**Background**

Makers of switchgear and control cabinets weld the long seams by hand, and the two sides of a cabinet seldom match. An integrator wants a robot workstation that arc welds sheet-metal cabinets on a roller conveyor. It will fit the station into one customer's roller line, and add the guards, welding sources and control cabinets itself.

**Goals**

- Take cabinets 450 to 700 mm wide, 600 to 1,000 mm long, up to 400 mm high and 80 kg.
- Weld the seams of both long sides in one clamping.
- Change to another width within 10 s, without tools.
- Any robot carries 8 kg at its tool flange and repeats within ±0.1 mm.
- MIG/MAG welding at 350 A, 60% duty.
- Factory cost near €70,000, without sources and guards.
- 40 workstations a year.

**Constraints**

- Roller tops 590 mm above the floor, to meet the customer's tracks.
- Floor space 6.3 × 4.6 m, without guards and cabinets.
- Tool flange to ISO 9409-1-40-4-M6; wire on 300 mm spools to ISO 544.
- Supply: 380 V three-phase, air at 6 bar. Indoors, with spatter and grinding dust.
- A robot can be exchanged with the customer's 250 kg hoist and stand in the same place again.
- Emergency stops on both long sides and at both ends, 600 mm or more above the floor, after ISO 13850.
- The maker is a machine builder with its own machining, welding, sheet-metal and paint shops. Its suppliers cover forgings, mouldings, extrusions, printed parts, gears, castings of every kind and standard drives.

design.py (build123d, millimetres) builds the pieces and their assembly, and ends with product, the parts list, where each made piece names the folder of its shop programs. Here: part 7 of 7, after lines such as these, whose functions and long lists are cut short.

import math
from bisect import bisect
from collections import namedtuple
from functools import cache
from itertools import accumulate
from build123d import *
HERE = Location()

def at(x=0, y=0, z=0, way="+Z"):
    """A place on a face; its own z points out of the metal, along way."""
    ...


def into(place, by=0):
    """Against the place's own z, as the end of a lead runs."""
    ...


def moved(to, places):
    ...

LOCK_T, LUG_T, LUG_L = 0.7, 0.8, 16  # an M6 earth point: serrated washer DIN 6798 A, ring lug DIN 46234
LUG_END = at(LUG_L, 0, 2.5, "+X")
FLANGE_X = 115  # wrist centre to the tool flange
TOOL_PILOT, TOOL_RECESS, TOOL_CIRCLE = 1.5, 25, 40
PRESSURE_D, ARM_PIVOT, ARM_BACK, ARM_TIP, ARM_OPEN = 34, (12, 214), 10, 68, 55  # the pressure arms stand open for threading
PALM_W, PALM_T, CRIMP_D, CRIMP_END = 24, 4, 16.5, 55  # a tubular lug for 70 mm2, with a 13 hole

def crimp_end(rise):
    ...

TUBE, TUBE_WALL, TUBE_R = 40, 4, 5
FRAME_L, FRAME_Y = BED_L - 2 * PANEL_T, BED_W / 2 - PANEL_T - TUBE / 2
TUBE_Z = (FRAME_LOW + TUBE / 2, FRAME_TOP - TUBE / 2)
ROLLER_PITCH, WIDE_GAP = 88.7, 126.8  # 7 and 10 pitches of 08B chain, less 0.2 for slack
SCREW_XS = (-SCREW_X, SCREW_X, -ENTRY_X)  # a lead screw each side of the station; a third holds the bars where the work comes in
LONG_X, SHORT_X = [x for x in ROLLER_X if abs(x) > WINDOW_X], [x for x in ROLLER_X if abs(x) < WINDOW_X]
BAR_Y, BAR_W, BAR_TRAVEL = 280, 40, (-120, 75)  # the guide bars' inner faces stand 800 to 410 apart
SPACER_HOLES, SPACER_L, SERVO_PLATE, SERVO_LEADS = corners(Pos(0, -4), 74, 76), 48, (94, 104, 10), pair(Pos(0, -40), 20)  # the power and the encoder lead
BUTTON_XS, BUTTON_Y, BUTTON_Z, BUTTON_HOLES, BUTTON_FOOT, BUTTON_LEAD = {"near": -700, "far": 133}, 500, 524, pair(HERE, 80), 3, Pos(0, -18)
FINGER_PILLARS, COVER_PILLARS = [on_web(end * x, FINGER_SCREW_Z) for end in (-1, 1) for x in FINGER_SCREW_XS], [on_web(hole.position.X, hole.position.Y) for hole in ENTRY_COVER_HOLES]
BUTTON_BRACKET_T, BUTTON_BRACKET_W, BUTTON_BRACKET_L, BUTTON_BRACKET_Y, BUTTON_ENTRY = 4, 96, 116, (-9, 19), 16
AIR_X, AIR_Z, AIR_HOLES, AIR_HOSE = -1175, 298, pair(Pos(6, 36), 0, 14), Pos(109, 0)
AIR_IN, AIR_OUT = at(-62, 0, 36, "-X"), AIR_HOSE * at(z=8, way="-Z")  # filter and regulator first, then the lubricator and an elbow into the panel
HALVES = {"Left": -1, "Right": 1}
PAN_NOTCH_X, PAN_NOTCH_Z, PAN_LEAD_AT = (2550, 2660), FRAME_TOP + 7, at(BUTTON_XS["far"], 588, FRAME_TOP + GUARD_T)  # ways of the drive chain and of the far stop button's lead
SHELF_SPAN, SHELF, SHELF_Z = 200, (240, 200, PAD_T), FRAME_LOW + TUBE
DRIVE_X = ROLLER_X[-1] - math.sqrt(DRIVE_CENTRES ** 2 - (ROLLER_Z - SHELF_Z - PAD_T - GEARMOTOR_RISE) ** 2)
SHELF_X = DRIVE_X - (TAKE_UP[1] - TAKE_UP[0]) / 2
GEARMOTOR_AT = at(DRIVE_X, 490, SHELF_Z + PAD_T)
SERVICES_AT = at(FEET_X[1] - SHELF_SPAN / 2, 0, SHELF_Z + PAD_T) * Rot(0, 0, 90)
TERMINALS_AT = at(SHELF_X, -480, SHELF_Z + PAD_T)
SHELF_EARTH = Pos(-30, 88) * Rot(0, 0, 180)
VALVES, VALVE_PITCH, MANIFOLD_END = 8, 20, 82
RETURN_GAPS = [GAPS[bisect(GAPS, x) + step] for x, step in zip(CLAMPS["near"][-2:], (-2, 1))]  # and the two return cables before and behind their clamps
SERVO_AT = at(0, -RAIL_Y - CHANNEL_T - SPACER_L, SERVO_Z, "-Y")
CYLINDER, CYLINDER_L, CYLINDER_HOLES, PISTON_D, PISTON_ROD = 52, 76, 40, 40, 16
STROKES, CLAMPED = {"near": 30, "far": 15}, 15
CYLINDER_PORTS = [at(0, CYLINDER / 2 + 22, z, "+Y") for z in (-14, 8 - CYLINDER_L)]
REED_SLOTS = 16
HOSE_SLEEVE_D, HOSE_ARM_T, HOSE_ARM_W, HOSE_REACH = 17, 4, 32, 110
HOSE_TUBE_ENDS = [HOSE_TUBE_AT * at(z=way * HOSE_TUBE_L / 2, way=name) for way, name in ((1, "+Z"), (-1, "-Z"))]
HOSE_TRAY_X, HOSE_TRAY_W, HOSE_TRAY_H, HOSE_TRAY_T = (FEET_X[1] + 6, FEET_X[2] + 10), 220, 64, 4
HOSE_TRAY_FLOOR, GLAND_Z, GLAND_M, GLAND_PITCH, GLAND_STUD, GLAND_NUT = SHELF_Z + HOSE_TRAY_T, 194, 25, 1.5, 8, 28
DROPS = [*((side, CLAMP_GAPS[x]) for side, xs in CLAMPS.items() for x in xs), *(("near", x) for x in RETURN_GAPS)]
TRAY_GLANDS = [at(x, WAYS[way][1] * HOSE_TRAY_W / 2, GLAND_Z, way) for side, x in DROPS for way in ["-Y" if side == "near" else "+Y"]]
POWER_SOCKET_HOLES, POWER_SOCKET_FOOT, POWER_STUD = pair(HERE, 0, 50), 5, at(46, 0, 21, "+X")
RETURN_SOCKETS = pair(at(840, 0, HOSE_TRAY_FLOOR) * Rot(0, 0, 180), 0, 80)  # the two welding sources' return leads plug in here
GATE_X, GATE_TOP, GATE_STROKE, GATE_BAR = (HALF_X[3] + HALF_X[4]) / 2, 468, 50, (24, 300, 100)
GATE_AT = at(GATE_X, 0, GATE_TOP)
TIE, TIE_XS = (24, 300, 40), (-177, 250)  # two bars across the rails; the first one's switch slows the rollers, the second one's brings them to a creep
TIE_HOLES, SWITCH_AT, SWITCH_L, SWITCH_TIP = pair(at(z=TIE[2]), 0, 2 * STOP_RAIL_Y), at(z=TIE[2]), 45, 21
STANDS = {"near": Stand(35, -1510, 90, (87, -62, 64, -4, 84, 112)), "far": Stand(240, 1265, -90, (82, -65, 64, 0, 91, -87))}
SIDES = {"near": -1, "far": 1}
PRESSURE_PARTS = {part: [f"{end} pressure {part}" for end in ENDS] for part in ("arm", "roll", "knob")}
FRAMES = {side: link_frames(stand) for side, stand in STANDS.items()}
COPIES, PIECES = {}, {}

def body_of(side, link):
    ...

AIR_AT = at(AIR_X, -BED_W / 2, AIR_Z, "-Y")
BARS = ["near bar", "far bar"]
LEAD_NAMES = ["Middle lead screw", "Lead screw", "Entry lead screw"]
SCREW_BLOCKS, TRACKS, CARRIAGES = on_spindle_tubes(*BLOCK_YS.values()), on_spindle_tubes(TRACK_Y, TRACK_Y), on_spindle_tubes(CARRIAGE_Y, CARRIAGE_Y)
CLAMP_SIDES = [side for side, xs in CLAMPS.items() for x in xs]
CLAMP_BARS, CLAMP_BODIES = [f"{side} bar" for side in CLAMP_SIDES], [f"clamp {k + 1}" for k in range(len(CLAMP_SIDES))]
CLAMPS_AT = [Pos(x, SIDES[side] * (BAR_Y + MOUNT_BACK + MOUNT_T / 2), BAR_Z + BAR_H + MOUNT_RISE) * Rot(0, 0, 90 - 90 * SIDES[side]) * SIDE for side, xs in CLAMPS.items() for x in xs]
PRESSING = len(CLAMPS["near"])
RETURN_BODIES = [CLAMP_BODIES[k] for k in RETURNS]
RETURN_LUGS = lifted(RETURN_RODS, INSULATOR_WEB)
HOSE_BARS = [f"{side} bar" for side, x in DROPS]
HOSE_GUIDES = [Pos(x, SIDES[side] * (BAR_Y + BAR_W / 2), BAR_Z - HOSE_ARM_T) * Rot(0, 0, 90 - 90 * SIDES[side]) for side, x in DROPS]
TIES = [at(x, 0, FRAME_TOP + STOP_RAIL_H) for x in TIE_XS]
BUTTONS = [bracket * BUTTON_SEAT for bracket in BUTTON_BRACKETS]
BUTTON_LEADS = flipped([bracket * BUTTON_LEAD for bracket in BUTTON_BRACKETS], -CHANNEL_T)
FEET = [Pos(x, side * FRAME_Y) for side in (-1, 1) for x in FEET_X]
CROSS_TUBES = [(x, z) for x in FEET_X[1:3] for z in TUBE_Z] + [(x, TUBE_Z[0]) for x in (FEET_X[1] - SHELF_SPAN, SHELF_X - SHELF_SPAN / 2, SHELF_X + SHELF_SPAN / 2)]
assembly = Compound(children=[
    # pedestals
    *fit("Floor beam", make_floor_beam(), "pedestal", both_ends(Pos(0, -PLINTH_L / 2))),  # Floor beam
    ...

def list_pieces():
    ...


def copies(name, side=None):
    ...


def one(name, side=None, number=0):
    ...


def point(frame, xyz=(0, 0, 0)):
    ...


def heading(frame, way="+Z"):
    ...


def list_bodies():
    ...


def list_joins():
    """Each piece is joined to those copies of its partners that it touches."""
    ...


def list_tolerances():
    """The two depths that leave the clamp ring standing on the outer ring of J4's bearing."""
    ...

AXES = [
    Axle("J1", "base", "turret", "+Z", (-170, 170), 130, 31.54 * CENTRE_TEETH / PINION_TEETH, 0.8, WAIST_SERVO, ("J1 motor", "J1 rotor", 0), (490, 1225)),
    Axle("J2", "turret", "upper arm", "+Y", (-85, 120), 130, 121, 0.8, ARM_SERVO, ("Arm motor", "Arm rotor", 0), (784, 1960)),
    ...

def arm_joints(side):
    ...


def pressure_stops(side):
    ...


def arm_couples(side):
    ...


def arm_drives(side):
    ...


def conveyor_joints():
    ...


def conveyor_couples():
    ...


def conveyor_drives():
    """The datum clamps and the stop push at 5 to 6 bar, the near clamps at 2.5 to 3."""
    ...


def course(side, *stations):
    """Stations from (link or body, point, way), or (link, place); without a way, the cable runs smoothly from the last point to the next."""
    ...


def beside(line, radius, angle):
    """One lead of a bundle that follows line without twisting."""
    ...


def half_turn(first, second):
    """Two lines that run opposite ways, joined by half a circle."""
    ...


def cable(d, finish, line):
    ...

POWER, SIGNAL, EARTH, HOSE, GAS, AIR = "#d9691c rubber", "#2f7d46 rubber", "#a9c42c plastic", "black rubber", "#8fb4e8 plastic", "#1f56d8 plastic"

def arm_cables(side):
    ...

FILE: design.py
def conveyor_cables():
    def run(*stations):
        return course(None, *(("ground", *s) if isinstance(s, list) else ("ground", s) for s in stations))

    def lane(k):
        """Each valve's lines lie side by side in the hose tray, straight in front of it."""
        return VALVE_PITCH * (k - (VALVES - 1) / 2)

    def to_valve(k, line, starts):
        """Two hoses and a switch lead, from their starts along one line."""
        line = line + run([(terminal + 84, lane(k), SERVICES_AT.position.Z + 74), "+Z"])
        return [cable(d, finish, start + half_turn(beside(line, radius, angle), run(into(SERVICES_AT * at(lane(k), y, 74)))))
                for start, (d, finish, radius, angle, y) in zip(starts, ((6, AIR, 3.1, 90, -15), (6, AIR, 3.1, 270, 15), (3, HOSE, 3.6, 180, -32)))]

    def to_input(y):
        return [(terminal + 150, y, low), "-X"], into(SERVICES_AT * at(y, -46, 24, "-Y"))

    def to_box(x, k):
        """Down from x, and along the near lower tube, to which the leads are tied."""
        y = TUBE / 2 + 4 - FRAME_Y + 8 * k
        return [(x + 110, y, SHELF_Z + 4), "+X"], [(SHELF_X - 420, y, SHELF_Z + 4), "+X"], into(box * Pos(14 * k - 36, 0))

    def from_button(k):
        """Out of a raised button's box, and in through the rail."""
        return into(BUTTONS[k], 5), into(BUTTONS[k], -BUTTON_BRACKET_T), BUTTON_LEADS[k] * Pos(0, 0, -50), BUTTON_LEADS[k] * Pos(0, 0, 2)

    box, terminal, low = TERMINALS_AT * at(-100, 0, 48, "-X"), SERVICES_AT.position.X, HOSE_TRAY_FLOOR + 7
    near, far, across = BUTTON_XS["near"], BUTTON_XS["far"], SHELF_X - 126
    cables = [cable(4, EARTH, run(TERMINALS_AT * at(-88, 52, 60, "+Y"), into(TERMINALS_AT * SHELF_EARTH * Pos(0, 0, LOCK_T) * LUG_END))),
              cable(10, HOSE, run(TERMINALS_AT * at(0, 52, 48, "+Y"), (DRIVE_X - 150, 200, 330), into(GEARMOTOR_AT * at(-185, -45, 228, "-Y")))),
              *(cable(d, HOSE, run(into(lead, 168), into(lead, -SPACER_L - 8), [(lead.position.X, -578, 464), "-Z"], [(lead.position.X, -590, 270), "-Z"], *to_box(lead.position.X, k)))
                for d, k, lead in zip((8, 6), (2, 3), moved(SERVO_AT, SERVO_LEADS))),
              cable(7, HOSE, run(box * Pos(26, 0), (1700, -190, 170), [(HOSE_TRAY_X[1] + 20, 90, low), "-X"], [(-660, 90, low), "-X"], [(terminal + 150, 88, low), "-X"], into(SERVICES_AT * at(77, -46, 24, "-Y")))),
              cable(6, HOSE, run(*from_button(0), [(-2694, -BUTTON_Y, 480), "-Z"], (-2680, -560, 280), *to_box(-2660, 0))),
              cable(6, HOSE, run(*from_button(1), [(2694, BUTTON_Y, 480), "-Z"], (2696, 300, 330), [(2696, -420, 230), "-Y"], into(TERMINALS_AT * at(100, 0, 48, "+X")))),
              cable(6, HOSE, run(*from_button(2), [(near, -586, 480), "-Z"], [(near, -600, 270), "-Z"], *to_box(near, 1))),
              cable(6, HOSE, run(*from_button(3), into(PAN_LEAD_AT, -2), [(far, 600, 270), "-Z"], [(far + 110, 614, SHELF_Z + 4), "+X"], [(across - 60, 614, SHELF_Z + 4), "+X"],
                                 [(across, 554, SHELF_Z + 4), "-Y"], [(across, -240, SHELF_Z + 4), "-Y"], into(TERMINALS_AT * at(-50, 52, 48, "+Y")))),
              cable(8, GAS, run(AIR_AT * AIR_OUT, into(AIR_AT * AIR_HOSE, -16), (terminal - 20, -400, 220), into(SERVICES_AT * at(-MANIFOLD_END, 0, 24, "-X"))))]

    def drop(k):
        """Through a hose tube, round the slack loop and in at the tray's gland."""
        (side, x), (top, bottom) = DROPS[k], moved(HOSE_GUIDES[k], HOSE_TUBE_ENDS)
        return (course(None, (HOSE_BARS[k], into(top, 4)), (HOSE_BARS[k], bottom * Pos(0, 0, 4)), (HOSE_BARS[k], (x, SIDES[side] * 430, 330), "-Z")) +
                run([(x, SIDES[side] * 280, 176), (0, -SIDES[side], 0)], into(TRAY_GLANDS[k], GLAND_NUT + 2), into(TRAY_GLANDS[k], -GLAND_STUD - 1)))

    for k, (bar, place) in enumerate(zip(CLAMP_BARS, CLAMPS_AT)):
        line, number, gap = drop(k), PRESSING - 1 - k if k < PRESSING else k + 1, DROPS[k][1]
        ports = [(place * port * Pos(0, 0, -8)).position for port in CYLINDER_PORTS[::SIDES[CLAMP_SIDES[k]]]]
        middle = (ports[0] + ports[1]) / 2
        out = Vector(gap - middle.X, line[0].point.Y - middle.Y)
        mouth = middle + out.normalized() * 40 - (0, 0, 6)
        sleeve = course(None, (bar, tuple(mouth), tuple(out.normalized() - (0, 0, 22 / (out.length - 40))))) + line
        aims = [Vector(mouth.X - port.X, 0.9 * (mouth.Y - port.Y) - 0.2 * out.Y).normalized() for port in ports]  # the throttles swivel
        reed = (middle.X - CYLINDER / 2 - 1.5, middle.Y, place.position.Z + REED_SLOTS / 2)  # the switches' lead leaves its slot, and passes between the throttles
        starts = [*(course(None, (bar, tuple(port + aim * 6), tuple(aim))) for port, aim in zip(ports, aims)),
                  course(None, (bar, reed, (-0.45, 0, 1)), (bar, tuple(middle - (18, 0, 8)), (1, 0, 0.4)))]
        in_tray = run([(gap - 100, lane(number), low + 12), (-1, 0, -0.2)], [(gap - 180, lane(number), low), "-X"], [(terminal + 170, lane(number), low), "-X"]) if gap > terminal + 400 else []
        cables += [cable(HOSE_SLEEVE_D, HOSE, sleeve), *to_valve(number, sleeve + in_tray, starts)]
    in_tray = ([[(76, -24, 176), "+X"], [(220, -24, low + 2), "+X"], [(430, 40, low + 2), "+X"]], [[(505, -40, 190), "+X"]])
    for k, (body, lug, socket, way) in enumerate(zip(RETURN_BODIES, RETURN_LUGS, RETURN_SOCKETS, (-1, 1))):
        cables.append(cable(HOSE_SLEEVE_D, HOSE, course(None, (body, lug * crimp_end(PALM_T)), (BARS[0], (RETURN_GAPS[k] - way * 18, -320, 667), (0.8 * way, -1, 0.4)),
                                                        (BARS[0], (RETURN_GAPS[k] + way * 4, -382, 657), (0, -1, -0.7))) +
                            drop(len(CLAMPS_AT) + k) + run(*in_tray[k], into(socket * POWER_STUD))))
    cables += to_valve(PRESSING, run([(250, lane(PRESSING), 330), (-1, 0, -1.4)], [(60, lane(PRESSING), low), "-X"], [(terminal + 170, lane(PRESSING), low), "-X"]),
                       [run(GATE_AT * at(-32, y, -88, "-X")) for y in (15, -15, 0)])
    return cables + [cable(4, HOSE, run(into(tie * SWITCH_AT, SWITCH_TIP - SWITCH_L), into(tie, -4), [(x + way * 24, 0, 500), (way, 0, 0)], [(x + way * 70, y, 430), "-Z"], [(x + way * 70, y, 260), "-Z"],
                                        [(x + way * 70 - 90, y, low), "-X"], *to_input(y)))
                     for tie, x, way, y in zip(TIES, TIE_XS, (1, -1), (0, 20))]


# ---------------------------------------------------------------- order of assembly


class Bench:
    """Writes the steps for one arm, whose ways are given in the frame of the link that carries the piece, or for the conveyor."""

    def __init__(self, side=None):
        self.side = side

    def pick(self, name, which):
        known = copies(name, self.side)
        return known if which is None else [known[k] for k in which]

    def put(self, name, way=None, travel=40, which=None):
        """Without a way, each copy comes along its own axis, like a screw; a travel below zero is against that axis."""
        ways = {}
        for copy in self.pick(name, which):
            ways.setdefault(tuple(heading(copy.frame, way) if way else heading(copy.place, "+Z" if travel > 0 else "-Z")), []).append(copy.name)
        return [{"put": names, "from": list(source), "travel": abs(travel)} for source, names in ways.items()]

    def slip(self, name, travel, aside):
        """Screws that come in from the side and then along their axis; aside gives the way out for a place, in the link's frame."""
        return [{"put": [copy.name], "path": [[round(length * v, 3) for v in way] for way, length in ((heading(copy.place), travel), (heading(copy.frame, aside((copy.frame.inverse() * copy.place).position)), 60))]}
                for copy in self.pick(name, None)]

    def reach_under(self, name):
        """Nuts inside the plinth's side channels: under the channel, up beside it and in between its flanges."""
        def moves(copy):
            out = math.copysign(1, (copy.frame.inverse() * copy.place).position.X)
            return [[round(length * v, 3) for v in heading(copy.frame, way)] for way, length in (("-Z", 25), ((-out, 0, 0), 55), ("-Z", 120), ((out, 0, 0), 150))]
        return [{"put": [copy.name], "path": moves(copy)} for copy in self.pick(name, None)]

    def unit(self, names, way, travel, which=None):
        """The parts of a bought unit, in one step."""
        parts = [copy for name in names.split(", ") for copy in self.pick(name, which)]
        return [{"put": [copy.name for copy in parts], "from": heading(parts[0].frame, way), "travel": travel}]

    def group(self, name, link, moves, *steps):
        """Built aside, and brought in by straight moves, which are listed from its place outward."""
        frame, name = FRAMES[self.side][link] if self.side else HERE, f"{self.side} {name}" if self.side else name
        path = [[round(length * v, 3) for v in heading(frame, way)] for way, length in moves]
        way = {"path": path} if len(moves) > 1 else {"from": heading(frame, moves[0][0]), "travel": moves[0][1]}
        return [{"group": name, "steps": sum(steps, [])}, {"put": [f"@{name}"], **way}]

    def wind(self, name):
        return [{"put": [copy.name], "in_place": "wound"} for copy in self.pick(name, None)]


def servo(size):
    return f"{size} motor, {size} rotor, {size} brake, {size} encoder"


def reducer_parts(axis, part):
    return f"{axis} reducer case, {axis} reducer output, {axis} {part}"


def rings(name):
    return f"{name} bearing outer ring, {name} bearing inner ring"


def arm_order(side):
    bench = Bench(side)
    put, unit, group = bench.put, bench.unit, bench.group
    waist = group("waist", "turret", [("+Z", 160)],
                  put("Gear housing", "+Z"), unit(rings("Centre"), "-Z", 50), put("J1 case O-ring", "-Z", 10), unit(reducer_parts("J1", "centre gear"), "-Z", 60), put("J1 case screw"),
                  put("J1 lip seal", "+Z", 20), put("Turret", "+Z", 60), put("Turret screw"),
                  group("J1 motor", "turret", [("+Z", 290)], unit(servo("J1"), "+Z", 40), put("J1 pinion", "-Z"), put("Pinion set screw", travel=20)),
                  put("J1 motor screw", travel=240), put("Grease plug", travel=240, which=[0, 1]), put("J1 O-ring", "-Z", 10))
    connectors = group("connectors", "base", [("-X", 40)],
                       put("Connector plate", "-X"), put("Feeder socket"), put("Welding inlet"), put("Round socket screw"), put("Gas fitting"), put("Gas fitting nut"),
                       unit("Socket housing, Socket insert", "-X", 50), unit("Encoder socket housing, Encoder socket insert", "-X", 50), put("Socket screw"), put("Standoff"), put("Battery board"), put("Board screw"))
    roll = group("roll drive", "elbow", [("-X", 220)],
                 put("Motor flange", "+X"), unit(reducer_parts("J4", "wave generator"), "+X", 40), put("J4 case screw"), unit(servo("Wrist"), "-X", 40, [0]), put("J4 motor screw"),
                 put("J4 set screw", travel=80), put("J4 plug"), put("Roll shaft", "+X", 20), put("J4 output screw", travel=180))
    elbow = group("elbow", "elbow", [("+Y", 40)],
                  put("Elbow housing", "+Z"), put("Grease plug", which=[5]), put("J3 case O-ring", "-Y", 60), unit(reducer_parts("J3", "input gear"), "-Y", 100), put("J3 case screw"), put("Motor O-ring", "+Y", 10, [1]), unit(servo("Arm"), "+Y", 70, [1]),
                  put("Arm motor screw", travel=200, which=range(4, 8)), put("J3 gear screw", travel=90), put("J3 O-ring", "-Y", 10), roll, put("Motor flange screw"), put("Roll shim", "+X", 30), unit(rings("Roll"), "+X", 30),
                  group("clamp ring", "elbow", [("+X", 20)], put("Clamp ring", "+X"), put("J4 lip seal", "+X", 20)), put("Clamp ring screw"), put("Roll flange", "+X"), put("Roll flange screw", travel=50))
    # the outer bearing is pressed onto the cross shaft first; the inner one comes last, under a sleeve that bears on both its rings
    cross_drive = group("cross drive", "wrist", [("-Y", 70)],
                        put("Trunnion", "+Y"), group("cross shaft", "wrist", [("-Y", 60)], put("Cross shaft", "-Y"), unit(rings("Cross"), "+Y", 60, [1])), unit(rings("Cross"), "+Y", 30, [0]),
                        put("Mitre gear", "+Y", 20, [0]), put("Mitre set screw", travel=20, which=[0]))
    twist = group("twist drive", "wrist", [("+X", 110)], unit(reducer_parts("J6", "wave generator"), "+X", 40), put("Mitre gear", "-X", 20, [1]), put("Mitre set screw", travel=20, which=[1]))
    fork_motors = [group(f"J{5 + k} motor", "forearm", [(way, 120)], unit(servo("Wrist"), way, 40, [k + 1]), put("Motor plate", way, 40, [k]), put("Fork motor screw", travel=15, which=[2 * k, 2 * k + 1]))
                   for k, way in enumerate(("+Y", "-Y"))]
    forearm = group("forearm", "forearm", [("+X", 20)],
                    put("Forearm", "+Z"), put("Wrist housing", "+X", 120), unit(reducer_parts("J5", "wave generator"), "+Y", 50), put("J5 case screw"), put("J5 bolt ring", travel=100), put("J5 output screw", travel=100),
                    cross_drive, put("Trunnion screw"), group("bearing cap", "forearm", [("-Y", 40)], put("Bearing cap", "+Y"), unit(rings("Cheek"), "+Y", 20)), put("Bearing cap screw"),
                    twist, put("J6 case screw"), put("Tool flange", "+X", 20), put("J6 output screw"), *fork_motors, put("Motor plate screw"),
                    put("Pulley", travel=20), put("Pulley set screw", travel=15), bench.wind("J5 belt"), bench.wind("J6 belt"))
    torch = group("torch", "flange", [("+X", 20)], put("Torch arm", "+X"), unit("Collision sensor, Neck nut, Torch neck, Gas diffuser, Nozzle", "+X", 80), put("Sensor screw"))
    arm = group("arm", "base", [("+Z", 60)],
                put("Base", "+Z"), put("Stop block"), put("Stop screw"), put("Cable tube", "+Z", 120), waist, put("J1 output screw", travel=160),
                put("Harness clamp", travel=120), put("Harness clamp screw", travel=120), put("Earth lock washer", travel=130), put("Earth lug", travel=130), put("Earth screw", travel=130), put("J2 case O-ring", "-Y", 60),
                unit(reducer_parts("J2", "input gear"), "-Y", 110), put("J2 case screw"), put("Motor O-ring", "+Y", 10, [0]), unit(servo("Arm"), "+Y", 70, [0]), put("Arm motor screw", travel=200, which=range(4)),
                put("J2 gear screw", travel=100), put("J2 O-ring", "-Y", 10), put("Upper arm", "-Y", 60), put("Output washer"), put("J2 output screw", travel=70),
                elbow, put("J3 output screw", travel=60), put("Grease plug", travel=50, which=[2, 3, 4]),
                forearm, bench.slip("Forearm screw", 26, lambda at: (0, at.Y, at.Z)), put("Belt cover"), put("Belt cover screw"), put("Shoulder clamp", "-Y", 50), put("Elbow clamp", "-Y", 50), put("Conduit clamp screw", travel=50),
                group("elbow box", "elbow", [("-Y", 20)], put("Elbow box", "-Y"), put("Insert", travel=20), put("Straight gland"), put("Gland screw", which=[2, 3])), put("Elbow box screw", travel=70),
                put("Rear cover", "-X", 140), put("Rear cover screw", travel=140), put("Angled gland", travel=12), put("Gland screw", travel=18, which=[0, 1]), put("Cable cover"), put("Cable cover screw"),
                put("Large grommet", travel=12), put("Eye bolt", travel=25), connectors, put("Connector plate screw"))
    pedestal = [put("Floor beam", "+Z"), put("Plinth end", "+Z"), put("Plinth side", "+Z", 110), put("Plinth rib", "+Z", 110), put("Plinth deck"),
                group("column", "pedestal", [("+Z", 40)], put("Column foot"), put("Column", "+Z"), put("Gusset", "+Z", 330), put("Column head")), put("Column bolt", travel=60), bench.reach_under("Column nut"), put("Foot dowel")]
    welding_kit = [group("spool holder", "turret", [("+Y", 20)], put("Spool bracket", "+Y"), put("Spool spindle"), put("Spindle screw"), put("Guide post"), put("Guide post screw"),
                         put("Wire guide", travel=50), put("Wire guide screw")), put("Spool bracket screw"),
                   put("Feeder bracket"), put("Feeder bracket screw"), put("Insulating plate"), put("Insulating plate washer"), put("Insulating plate screw"),
                   unit("Feeder frame, Feeder motor, Feed gear, Rear feed roll, Front feed roll, Rear pressure arm, Front pressure arm, Pressure roll, Pressure knob", "+Z", 40), put("Feeder screw", travel=220),
                   put("Wrap clamp"), put("Wrap clamp screw", travel=70), put("Wire inlet"), put("Torch lug"), put("Torch socket"), put("Torch sleeve"),
                   put("Gas valve"), put("Gas valve screw"), put("Hood", "+Z", 240), put("Hood screw"), put("Gas nipple"),
                   put("Tool dowel", travel=20), put("Torch adapter", "+X", 20), put("Adapter washer"), put("Adapter screw"), torch, put("Torch arm screw", travel=35)]
    return sum([*pedestal, arm, bench.slip("Foot bolt", 50, lambda at: (at.X, at.Y, 0)), *welding_kit], [])

def conveyor_order():
    bench = Bench()
    put, unit, group = bench.put, bench.unit, bench.group
    lower = [k for k, (x, z) in enumerate(CROSS_TUBES) if z == TUBE_Z[0]]
    frame = [put("Lower tube", "+Z"), put("End tube", "+Z", 50, [0, 1]), put("Cross tube", "+Z", 50, lower), put("Hose tray", "+Z"), put("Post", "+Z"), put("Upper tube", "+Z"), put("End tube", "+Z", 50, [2, 3]),
             put("Cross tube", "+Z", 50, sorted(set(range(len(CROSS_TUBES))) - set(lower))), put("Station tube", "+Z", 50), put("Spindle tube", "+Z", 50), put("Foot plate", "-Z"), put("Shelf"),
             put("End rail", "+Z", 110), group("near rail", None, [("+Z", 110)], put("Near rail", "+Z"), put("Rail cap", "-Y", 60, [0, 1])), put("Inner rail", "+Z")]
    feet = [group(f"foot {k + 1}", None, [("-Z", 45)], put("Levelling foot", which=[k]), put("Lock nut", travel=60, which=[k])) for k in range(len(FEET))]
    services = [group("gearmotor", None, [("+Z", 20), ("-Y", 200), ("+Z", 500)], unit("Gearmotor, Gearmotor shaft", "+Z", 40), put("Drive sprocket", "+Y"), put("Drive sprocket screw", travel=20)),
                put("Valve terminal"), put("Terminal box"), put("Shelf washer", travel=10), put("Shelf screw", travel=22), put("Earth lock washer"), put("Earth lug"), put("Earth screw"),
                put("Welding socket"), put("Welding socket screw"), put("Tray gland"),
                group("stop", None, [("+Z", 230)], unit("Stop cylinder, Stop slide", "+Z", 40), put("Stop rail", "-Y", 40, [0]), put("Stop rail", "+Y", 40, [1]), put("Stop cylinder screw"), put("Stop bar"),
                      put("Stop bar screw", travel=120), put("Rail tie"), put("Rail tie screw", travel=60), put("Proximity switch")),
                put("Stop rail screw", travel=60)]
    tracks = [put("Profile rail"), put("Profile rail screw"), [{"put": [copy.name], "path": [[round(-180 * v, 3) for v in heading(copy.place, "+Y")], [0, 0, 120]]} for copy in copies("Carriage")],
              put("End stop"), put("End stop screw", travel=60)]
    carriers = lambda which: put("Bush screw", travel=20, which=[2 * k + i for k in which for i in (0, 1)])
    guide = group("guide", None, [("+Z", 120)], put("Guide shaft"), put("Linear bush", travel=400), put("Carrier", travel=400, which=[0, 1]), carriers([0, 1]))
    spindles = [group(f"spindle {k + 1}", None, [("+Y", 50), ("+Z", 120)],
                      [{"put": [one(name), one("Lead nut", None, 2 * k), one("Lead nut", None, 2 * k + 1)], "from": [0, 0, 1], "travel": 40}],
                      put("Carrier", travel=400, which=[2 * k + 2, 2 * k + 3]), carriers([2 * k + 2, 2 * k + 3]), put("Saddle", "-Z", which=[2 * k, 2 * k + 1]), put("Saddle screw", which=range(4 * k, 4 * k + 4)),
                      *(group(f"screw block {n + 1}", None, [(way, 180)], put("Screw block", which=[n]), unit(rings("Screw"), back, 20, [n])) for n, way, back in ((2 * k, "-Y", "+Y"), (2 * k + 1, "+Y", "-Y"))))
                for k, name in enumerate(LEAD_NAMES)] + [put("Screw block bolt", travel=60), put("Carriage screw", travel=12)]
    inside = len(FINGER_PILLARS)
    far_side = [put("Left chain pan", "+Y", 110), put("Right chain pan", "+Y", 110), put("Small grommet", travel=12, which=[9]),
                group("far rail", None, [("+Y", 110)], put("Far rail", "+Z"), put("Rail cap", "+Y", 60, [2, 3]), put("Pillar", which=range(inside))), put("Small grommet", travel=12, which=range(5, 9))]
    idler = lambda k, way: sum([unit("Idler axle, Idler", way, 40, [k]), put("Idler washer", which=[k]), put("Idler screw", which=[k])], [])
    bar_drive = [*(unit("Flange bearing, Flange bearing inner ring", "+Y", 60, [k]) for k in range(2)), put("Flange bearing screw"),
                 put("Key", travel=10), put("Screw sprocket", which=[0, 2, 4, 5]), put("Sprocket set screw", travel=12, which=[0, 2, 4, 5]), put("Small grommet", travel=12, which=[1, 2]),
                 group("bar drive", None, [("-Y", 60)], put("Servo plate"), put("Small grommet", travel=12, which=[3, 4]), unit("Gearhead, Bar servo, Gearhead shaft", "-Y", 60), put("Gearhead screw"),
                       put("Screw sprocket", "+Y", 50, [3]), put("Screw sprocket", "+Y", 50, [1]), put("Sprocket set screw", travel=20, which=[1, 3]), idler(0, "+Y"), idler(1, "+Y"), put("Spacer", "+Y")),
                 put("Servo plate screw", travel=80), bench.wind("Screw chain"), put("Pillar", which=range(inside, inside + len(COVER_PILLARS))), bench.wind("Entry chain"),
                 group("entry cover", None, [("+Y", 60)], put("Entry cover"), idler(2, "-Y")), put("Entry cover screw")]
    # the rollers beside a lead screw come first, and slide in under its carriers' heads
    aside = {k: math.copysign(20, x - screw) for k, x in enumerate(LONG_X) for screw in SCREW_XS if abs(x - screw) < ROLLER_PITCH}
    rollers = [[{"put": [one("Roller axle", None, k), one("Roller", None, k)], "path": [[shift, 0, 0], [0, 0, 100]]} for k, shift in aside.items()],
               unit("Roller axle, Roller", "+Z", 80, [k for k in range(len(LONG_X)) if k not in aside]), *(unit(f"{name} axle, {name}", "+Z", 80) for name in ("Far roller", "Near roller"))]
    rails = [put("Axle screw", travel=65), put("Inner axle screw", travel=28), put("Guide shaft screw", travel=70), put("Inner rail washer", travel=60), put("Inner rail screw", travel=60),
             *(bench.slip(name, travel, lambda at: (0, at.Y, 0)) for name, travel in (("Rail washer", 60), ("Rail screw", 60), ("Rail nut", 12)))]
    buttons = [put("Button bracket", travel=60), put("Button bracket screw"), *(unit("Emergency stop box, Emergency stop button", "+Z", 60, [k]) for k in range(len(BUTTONS))),
               put("Emergency stop screw", travel=90)]
    chains = [*(bench.wind(name) for name in ("Drive chain", "Short chain", "Long chain")), *(put(f"{half} finger plate", "+Z", 130) for half in HALVES), put("Finger plate screw", travel=15)]
    hose_guide = lambda k: group(f"hose guide {k + 1}", None, [("-Z", 20)], put("Hose arm", which=[k]), put("Hose tube", travel=90, which=[k]), put("Tube grommet", travel=12, which=[2 * k, 2 * k + 1]))
    bars = [group(f"guide bar {n + 1}", None, [("+Z", 110)], put("Guide bar", "+Z", which=[n]), put("Bar nose", "-X", which=[n]),
                  *(hose_guide(k) + put("Hose arm screw", which=[2 * k, 2 * k + 1]) for k, on in enumerate(HOSE_BARS) if on == bar)) for n, bar in enumerate(BARS)]
    cylinders = [(name, k) for name in ("Clamp", "Return", "Datum") for k in range(len(copies(f"{name} cylinder")))]
    clamps = [group(CLAMP_BODIES[n], None, [("+Z", 30)], unit(f"{name} cylinder, {name} piston", "+Z", 40, [k]), put("Cylinder mount", which=[n]), put("Cylinder screw", which=range(4 * n, 4 * n + 4)))
              for n, (name, k) in enumerate(cylinders)]
    pads = [put(name) for name in ("Mount screw", "Clamp pad", "Pad insulator", "Return lug", "Return pad", "Pad bush", "Pad washer", "Pad screw")]
    covers = [put("Chain guard", "+Z"), put("Drive cover", "+Z", 110), put("Guard screw"), put("Cable duct", "-Y", 60), put("Outer panel"), put("Inner panel"), put("End panel"),
              group("air panel", None, [("-Y", 40)], put("Air panel"), put("Rating plate"), put("Small grommet", travel=12, which=[0]), unit("Air unit, Air regulator, Air gauge", "-Y", 40),
                    put("Air unit screw", travel=70), put("Air unit nut")),
              put("Panel screw")]
    return sum([*frame, *feet, *services, *tracks, *spindles, *far_side, *rollers, guide, *rails, *bar_drive, *chains, *buttons, *bars, put("Carrier screw"), *clamps, *pads, *covers], [])


# ---------------------------------------------------------------- the welding cycle


def posed(near, far):
    """Joint values for both arms, from angles J1 to J6 that are measured from the upright pose."""
    return {f"{side} {axle.name}": angle - drawn for side, angles in (("near", near), ("far", far)) for axle, angle, drawn in zip(AXES, angles, STANDS[side].angles)}


def clamps_at(stroke):
    return {name: stroke for name in CLAMP_BODIES}


def wire_fed(angle):
    return {f"{side} feed gear": angle for side in STANDS}


def pressure(part, angle):
    return {body_of(side, name): angle for side in STANDS for name in PRESSURE_PARTS[part]}


SHOW = [
    {"move": {"roller drive": 210, "stop": GATE_STROKE, **pressure("arm", ARM_OPEN)}, "seconds": 0.6},
    {"move": {"roller drive": 420, **pressure("knob", 90)}, "seconds": 0.6},
    {"move": {"near bar": 30, **clamps_at(CLAMPED), **posed((22, 20, -8, -25, 52, 180), (-14, 2, 14, 25, 48, -180))}, "seconds": 1.4},
    {"move": {**wire_fed(500), **posed((0, 11, 4, 0, 48, 180), (8, 0, 17, 0, 46, -180))}, "seconds": 1.1, "steady": True},
    {"move": {**wire_fed(1000), **posed((-22, 20, -8, 25, 52, 150), (30, 16, -3, -25, 52, -150))}, "seconds": 1.1, "steady": True},
    {"move": {"near bar": 0, "stop": 0, **clamps_at(0), **posed(STANDS["near"].angles, STANDS["far"].angles)}, "seconds": 1.5},
]

if __name__ == "__main__":
    product = {
        "name": "Twin-arm cabinet welding workstation",
        "yearly": 40,
        "pieces": list_pieces(),
        "bodies": list_bodies(),
        "joins": list_joins(),
        "joints": arm_joints("near") + arm_joints("far") + conveyor_joints(),
        "couples": arm_couples("near") + arm_couples("far") + conveyor_couples(),
        "drives": arm_drives("near") + arm_drives("far") + conveyor_drives(),
        "tools": [{"on": one("Tool flange", side), "at": point(FRAMES[side]["flange"], (FLANGE_X, 0, 0)), "payload_kg": 8} for side in STANDS],
        "stands": False,
        "mounted": [copy.name for name in ("Floor beam", "Levelling foot") for copy in COPIES[name]],  # the beams take M16 floor anchors; the feet only stand on the floor
        "stops": [*({"joint": "near bar", "at": end, "between": [one("Saddle"), one("End stop", None, k)]} for end, k in zip(BAR_TRAVEL, (0, len(CARRIAGES)))), *pressure_stops("near"), *pressure_stops("far")],
        # Supply of each arm, from its controller and its welding source:
        #   220 V three-phase from six servo drivers, by the left socket: J2 and J3 (11 A, 33 A peak) on the six 40 A poles, 1.5 mm2; J1 (6 A, 18 A peak) on two 10 A poles a phase, 1 mm2;
        #     J4 to J6 (1 A, 3 A peak) on nine more, 0.3 mm2. The same leads carry 24 V (3 A in all) from twelve poles to the six brakes, which close when the contactor drops.
        #   5 V, 1 A from the drivers, by the right socket: six encoder leads; the battery board holds their count on 3.6 V.
        #   24 V, 5 A from the welding source, by the feeder socket: feed motor and its encoder by one lead; the gas valve and, in the torch cable, the collision switch by another.
        #   Welding current, 350 A at 32 V and 60% duty: the source's lead plugs into the welding inlet on the base. Three flexible cores of 25 mm2 run with the harness, held by its clamp, through
        #     J1, the upper arm and the elbow box to the wrap clamp and the torch lug, and the torch cable goes on to the nozzle. They give off 17 W a metre; the encoder leads beside them are screened.
        #     Laminate parts the feeder and the torch from the arm. The current returns from the work by a copper pad, 70 mm2 and a socket in the hose tray, all insulated from the frame.
        # Supply of the conveyor, from the cell's cabinet by the terminal box:
        #   380 V, 2 A from an inverter to the roller motor: it starts and stops in 1 s, which keeps the work straight in the window, and brings it to the stop at 30 mm/s.
        #   220 V, 3 A (9 A peak) from a servo driver to the bar servo, and 5 V to its absolute encoder, by a lead each.
        #   24 V, 2 A to the valve terminal, the reed switches and the two proximity switches; air at 6 bar from the air unit to the valves of the far clamps and the stop,
        #     and at 3 bar from the terminal's own regulator to those of the near clamps.
        # Stop circuit: 24 V in two channels runs through the bed's four emergency stops, by a lead each, and through those of the console at the infeed end, the controllers and the pendants,
        #   to a safety relay in the cell's cabinet. It drops the contactors of both arms, the inverter and the bar servo. It also opens the weld-enable input and the mains contactor of both
        #   welding sources, which ends the 350 A and the 24 V of the feed motors and the gas valves; these shut by their springs. It takes the 24 V off the air valves' coils: the clamps' valves
        #   spring to the middle and vent both sides of their cylinders; the stop's valve is bistable, and its blade stays where it stands. The hand dump valve empties the whole terminal.
        # Each circuit has its breaker, and the cell its lockable isolator, in the cabinets. Each power lead has an earth core, and each base and the conveyor's frame an earth screw of its own.
        # The cabinets, the welding sources and their leads stand outside the cell
        "cables": arm_cables("near") + arm_cables("far") + conveyor_cables(),
        # belts are slipped over their pulleys and chains closed with a link, both listed as wound; the cables are drawn in as the links go together
        "order": arm_order("near") + arm_order("far") + conveyor_order(),
        "show": SHOW,
        "tolerances": list_tolerances(),
        "spec": {
            "grams": 1600000,  # an estimate: two arms of 180 kg, their pedestals and the conveyor
            "volts": 380,
            "mates": [[one("Tool flange", side), f"PCD {TOOL_CIRCLE}"] for side in STANDS],
            "flows": [{"of": "air", "bar": 6, "in": point(AIR_AT * AIR_IN, (0, 0, -4)), "out": point(AIR_AT * AIR_OUT, (0, 0, -4)), "bore": 6}],
        },
    }
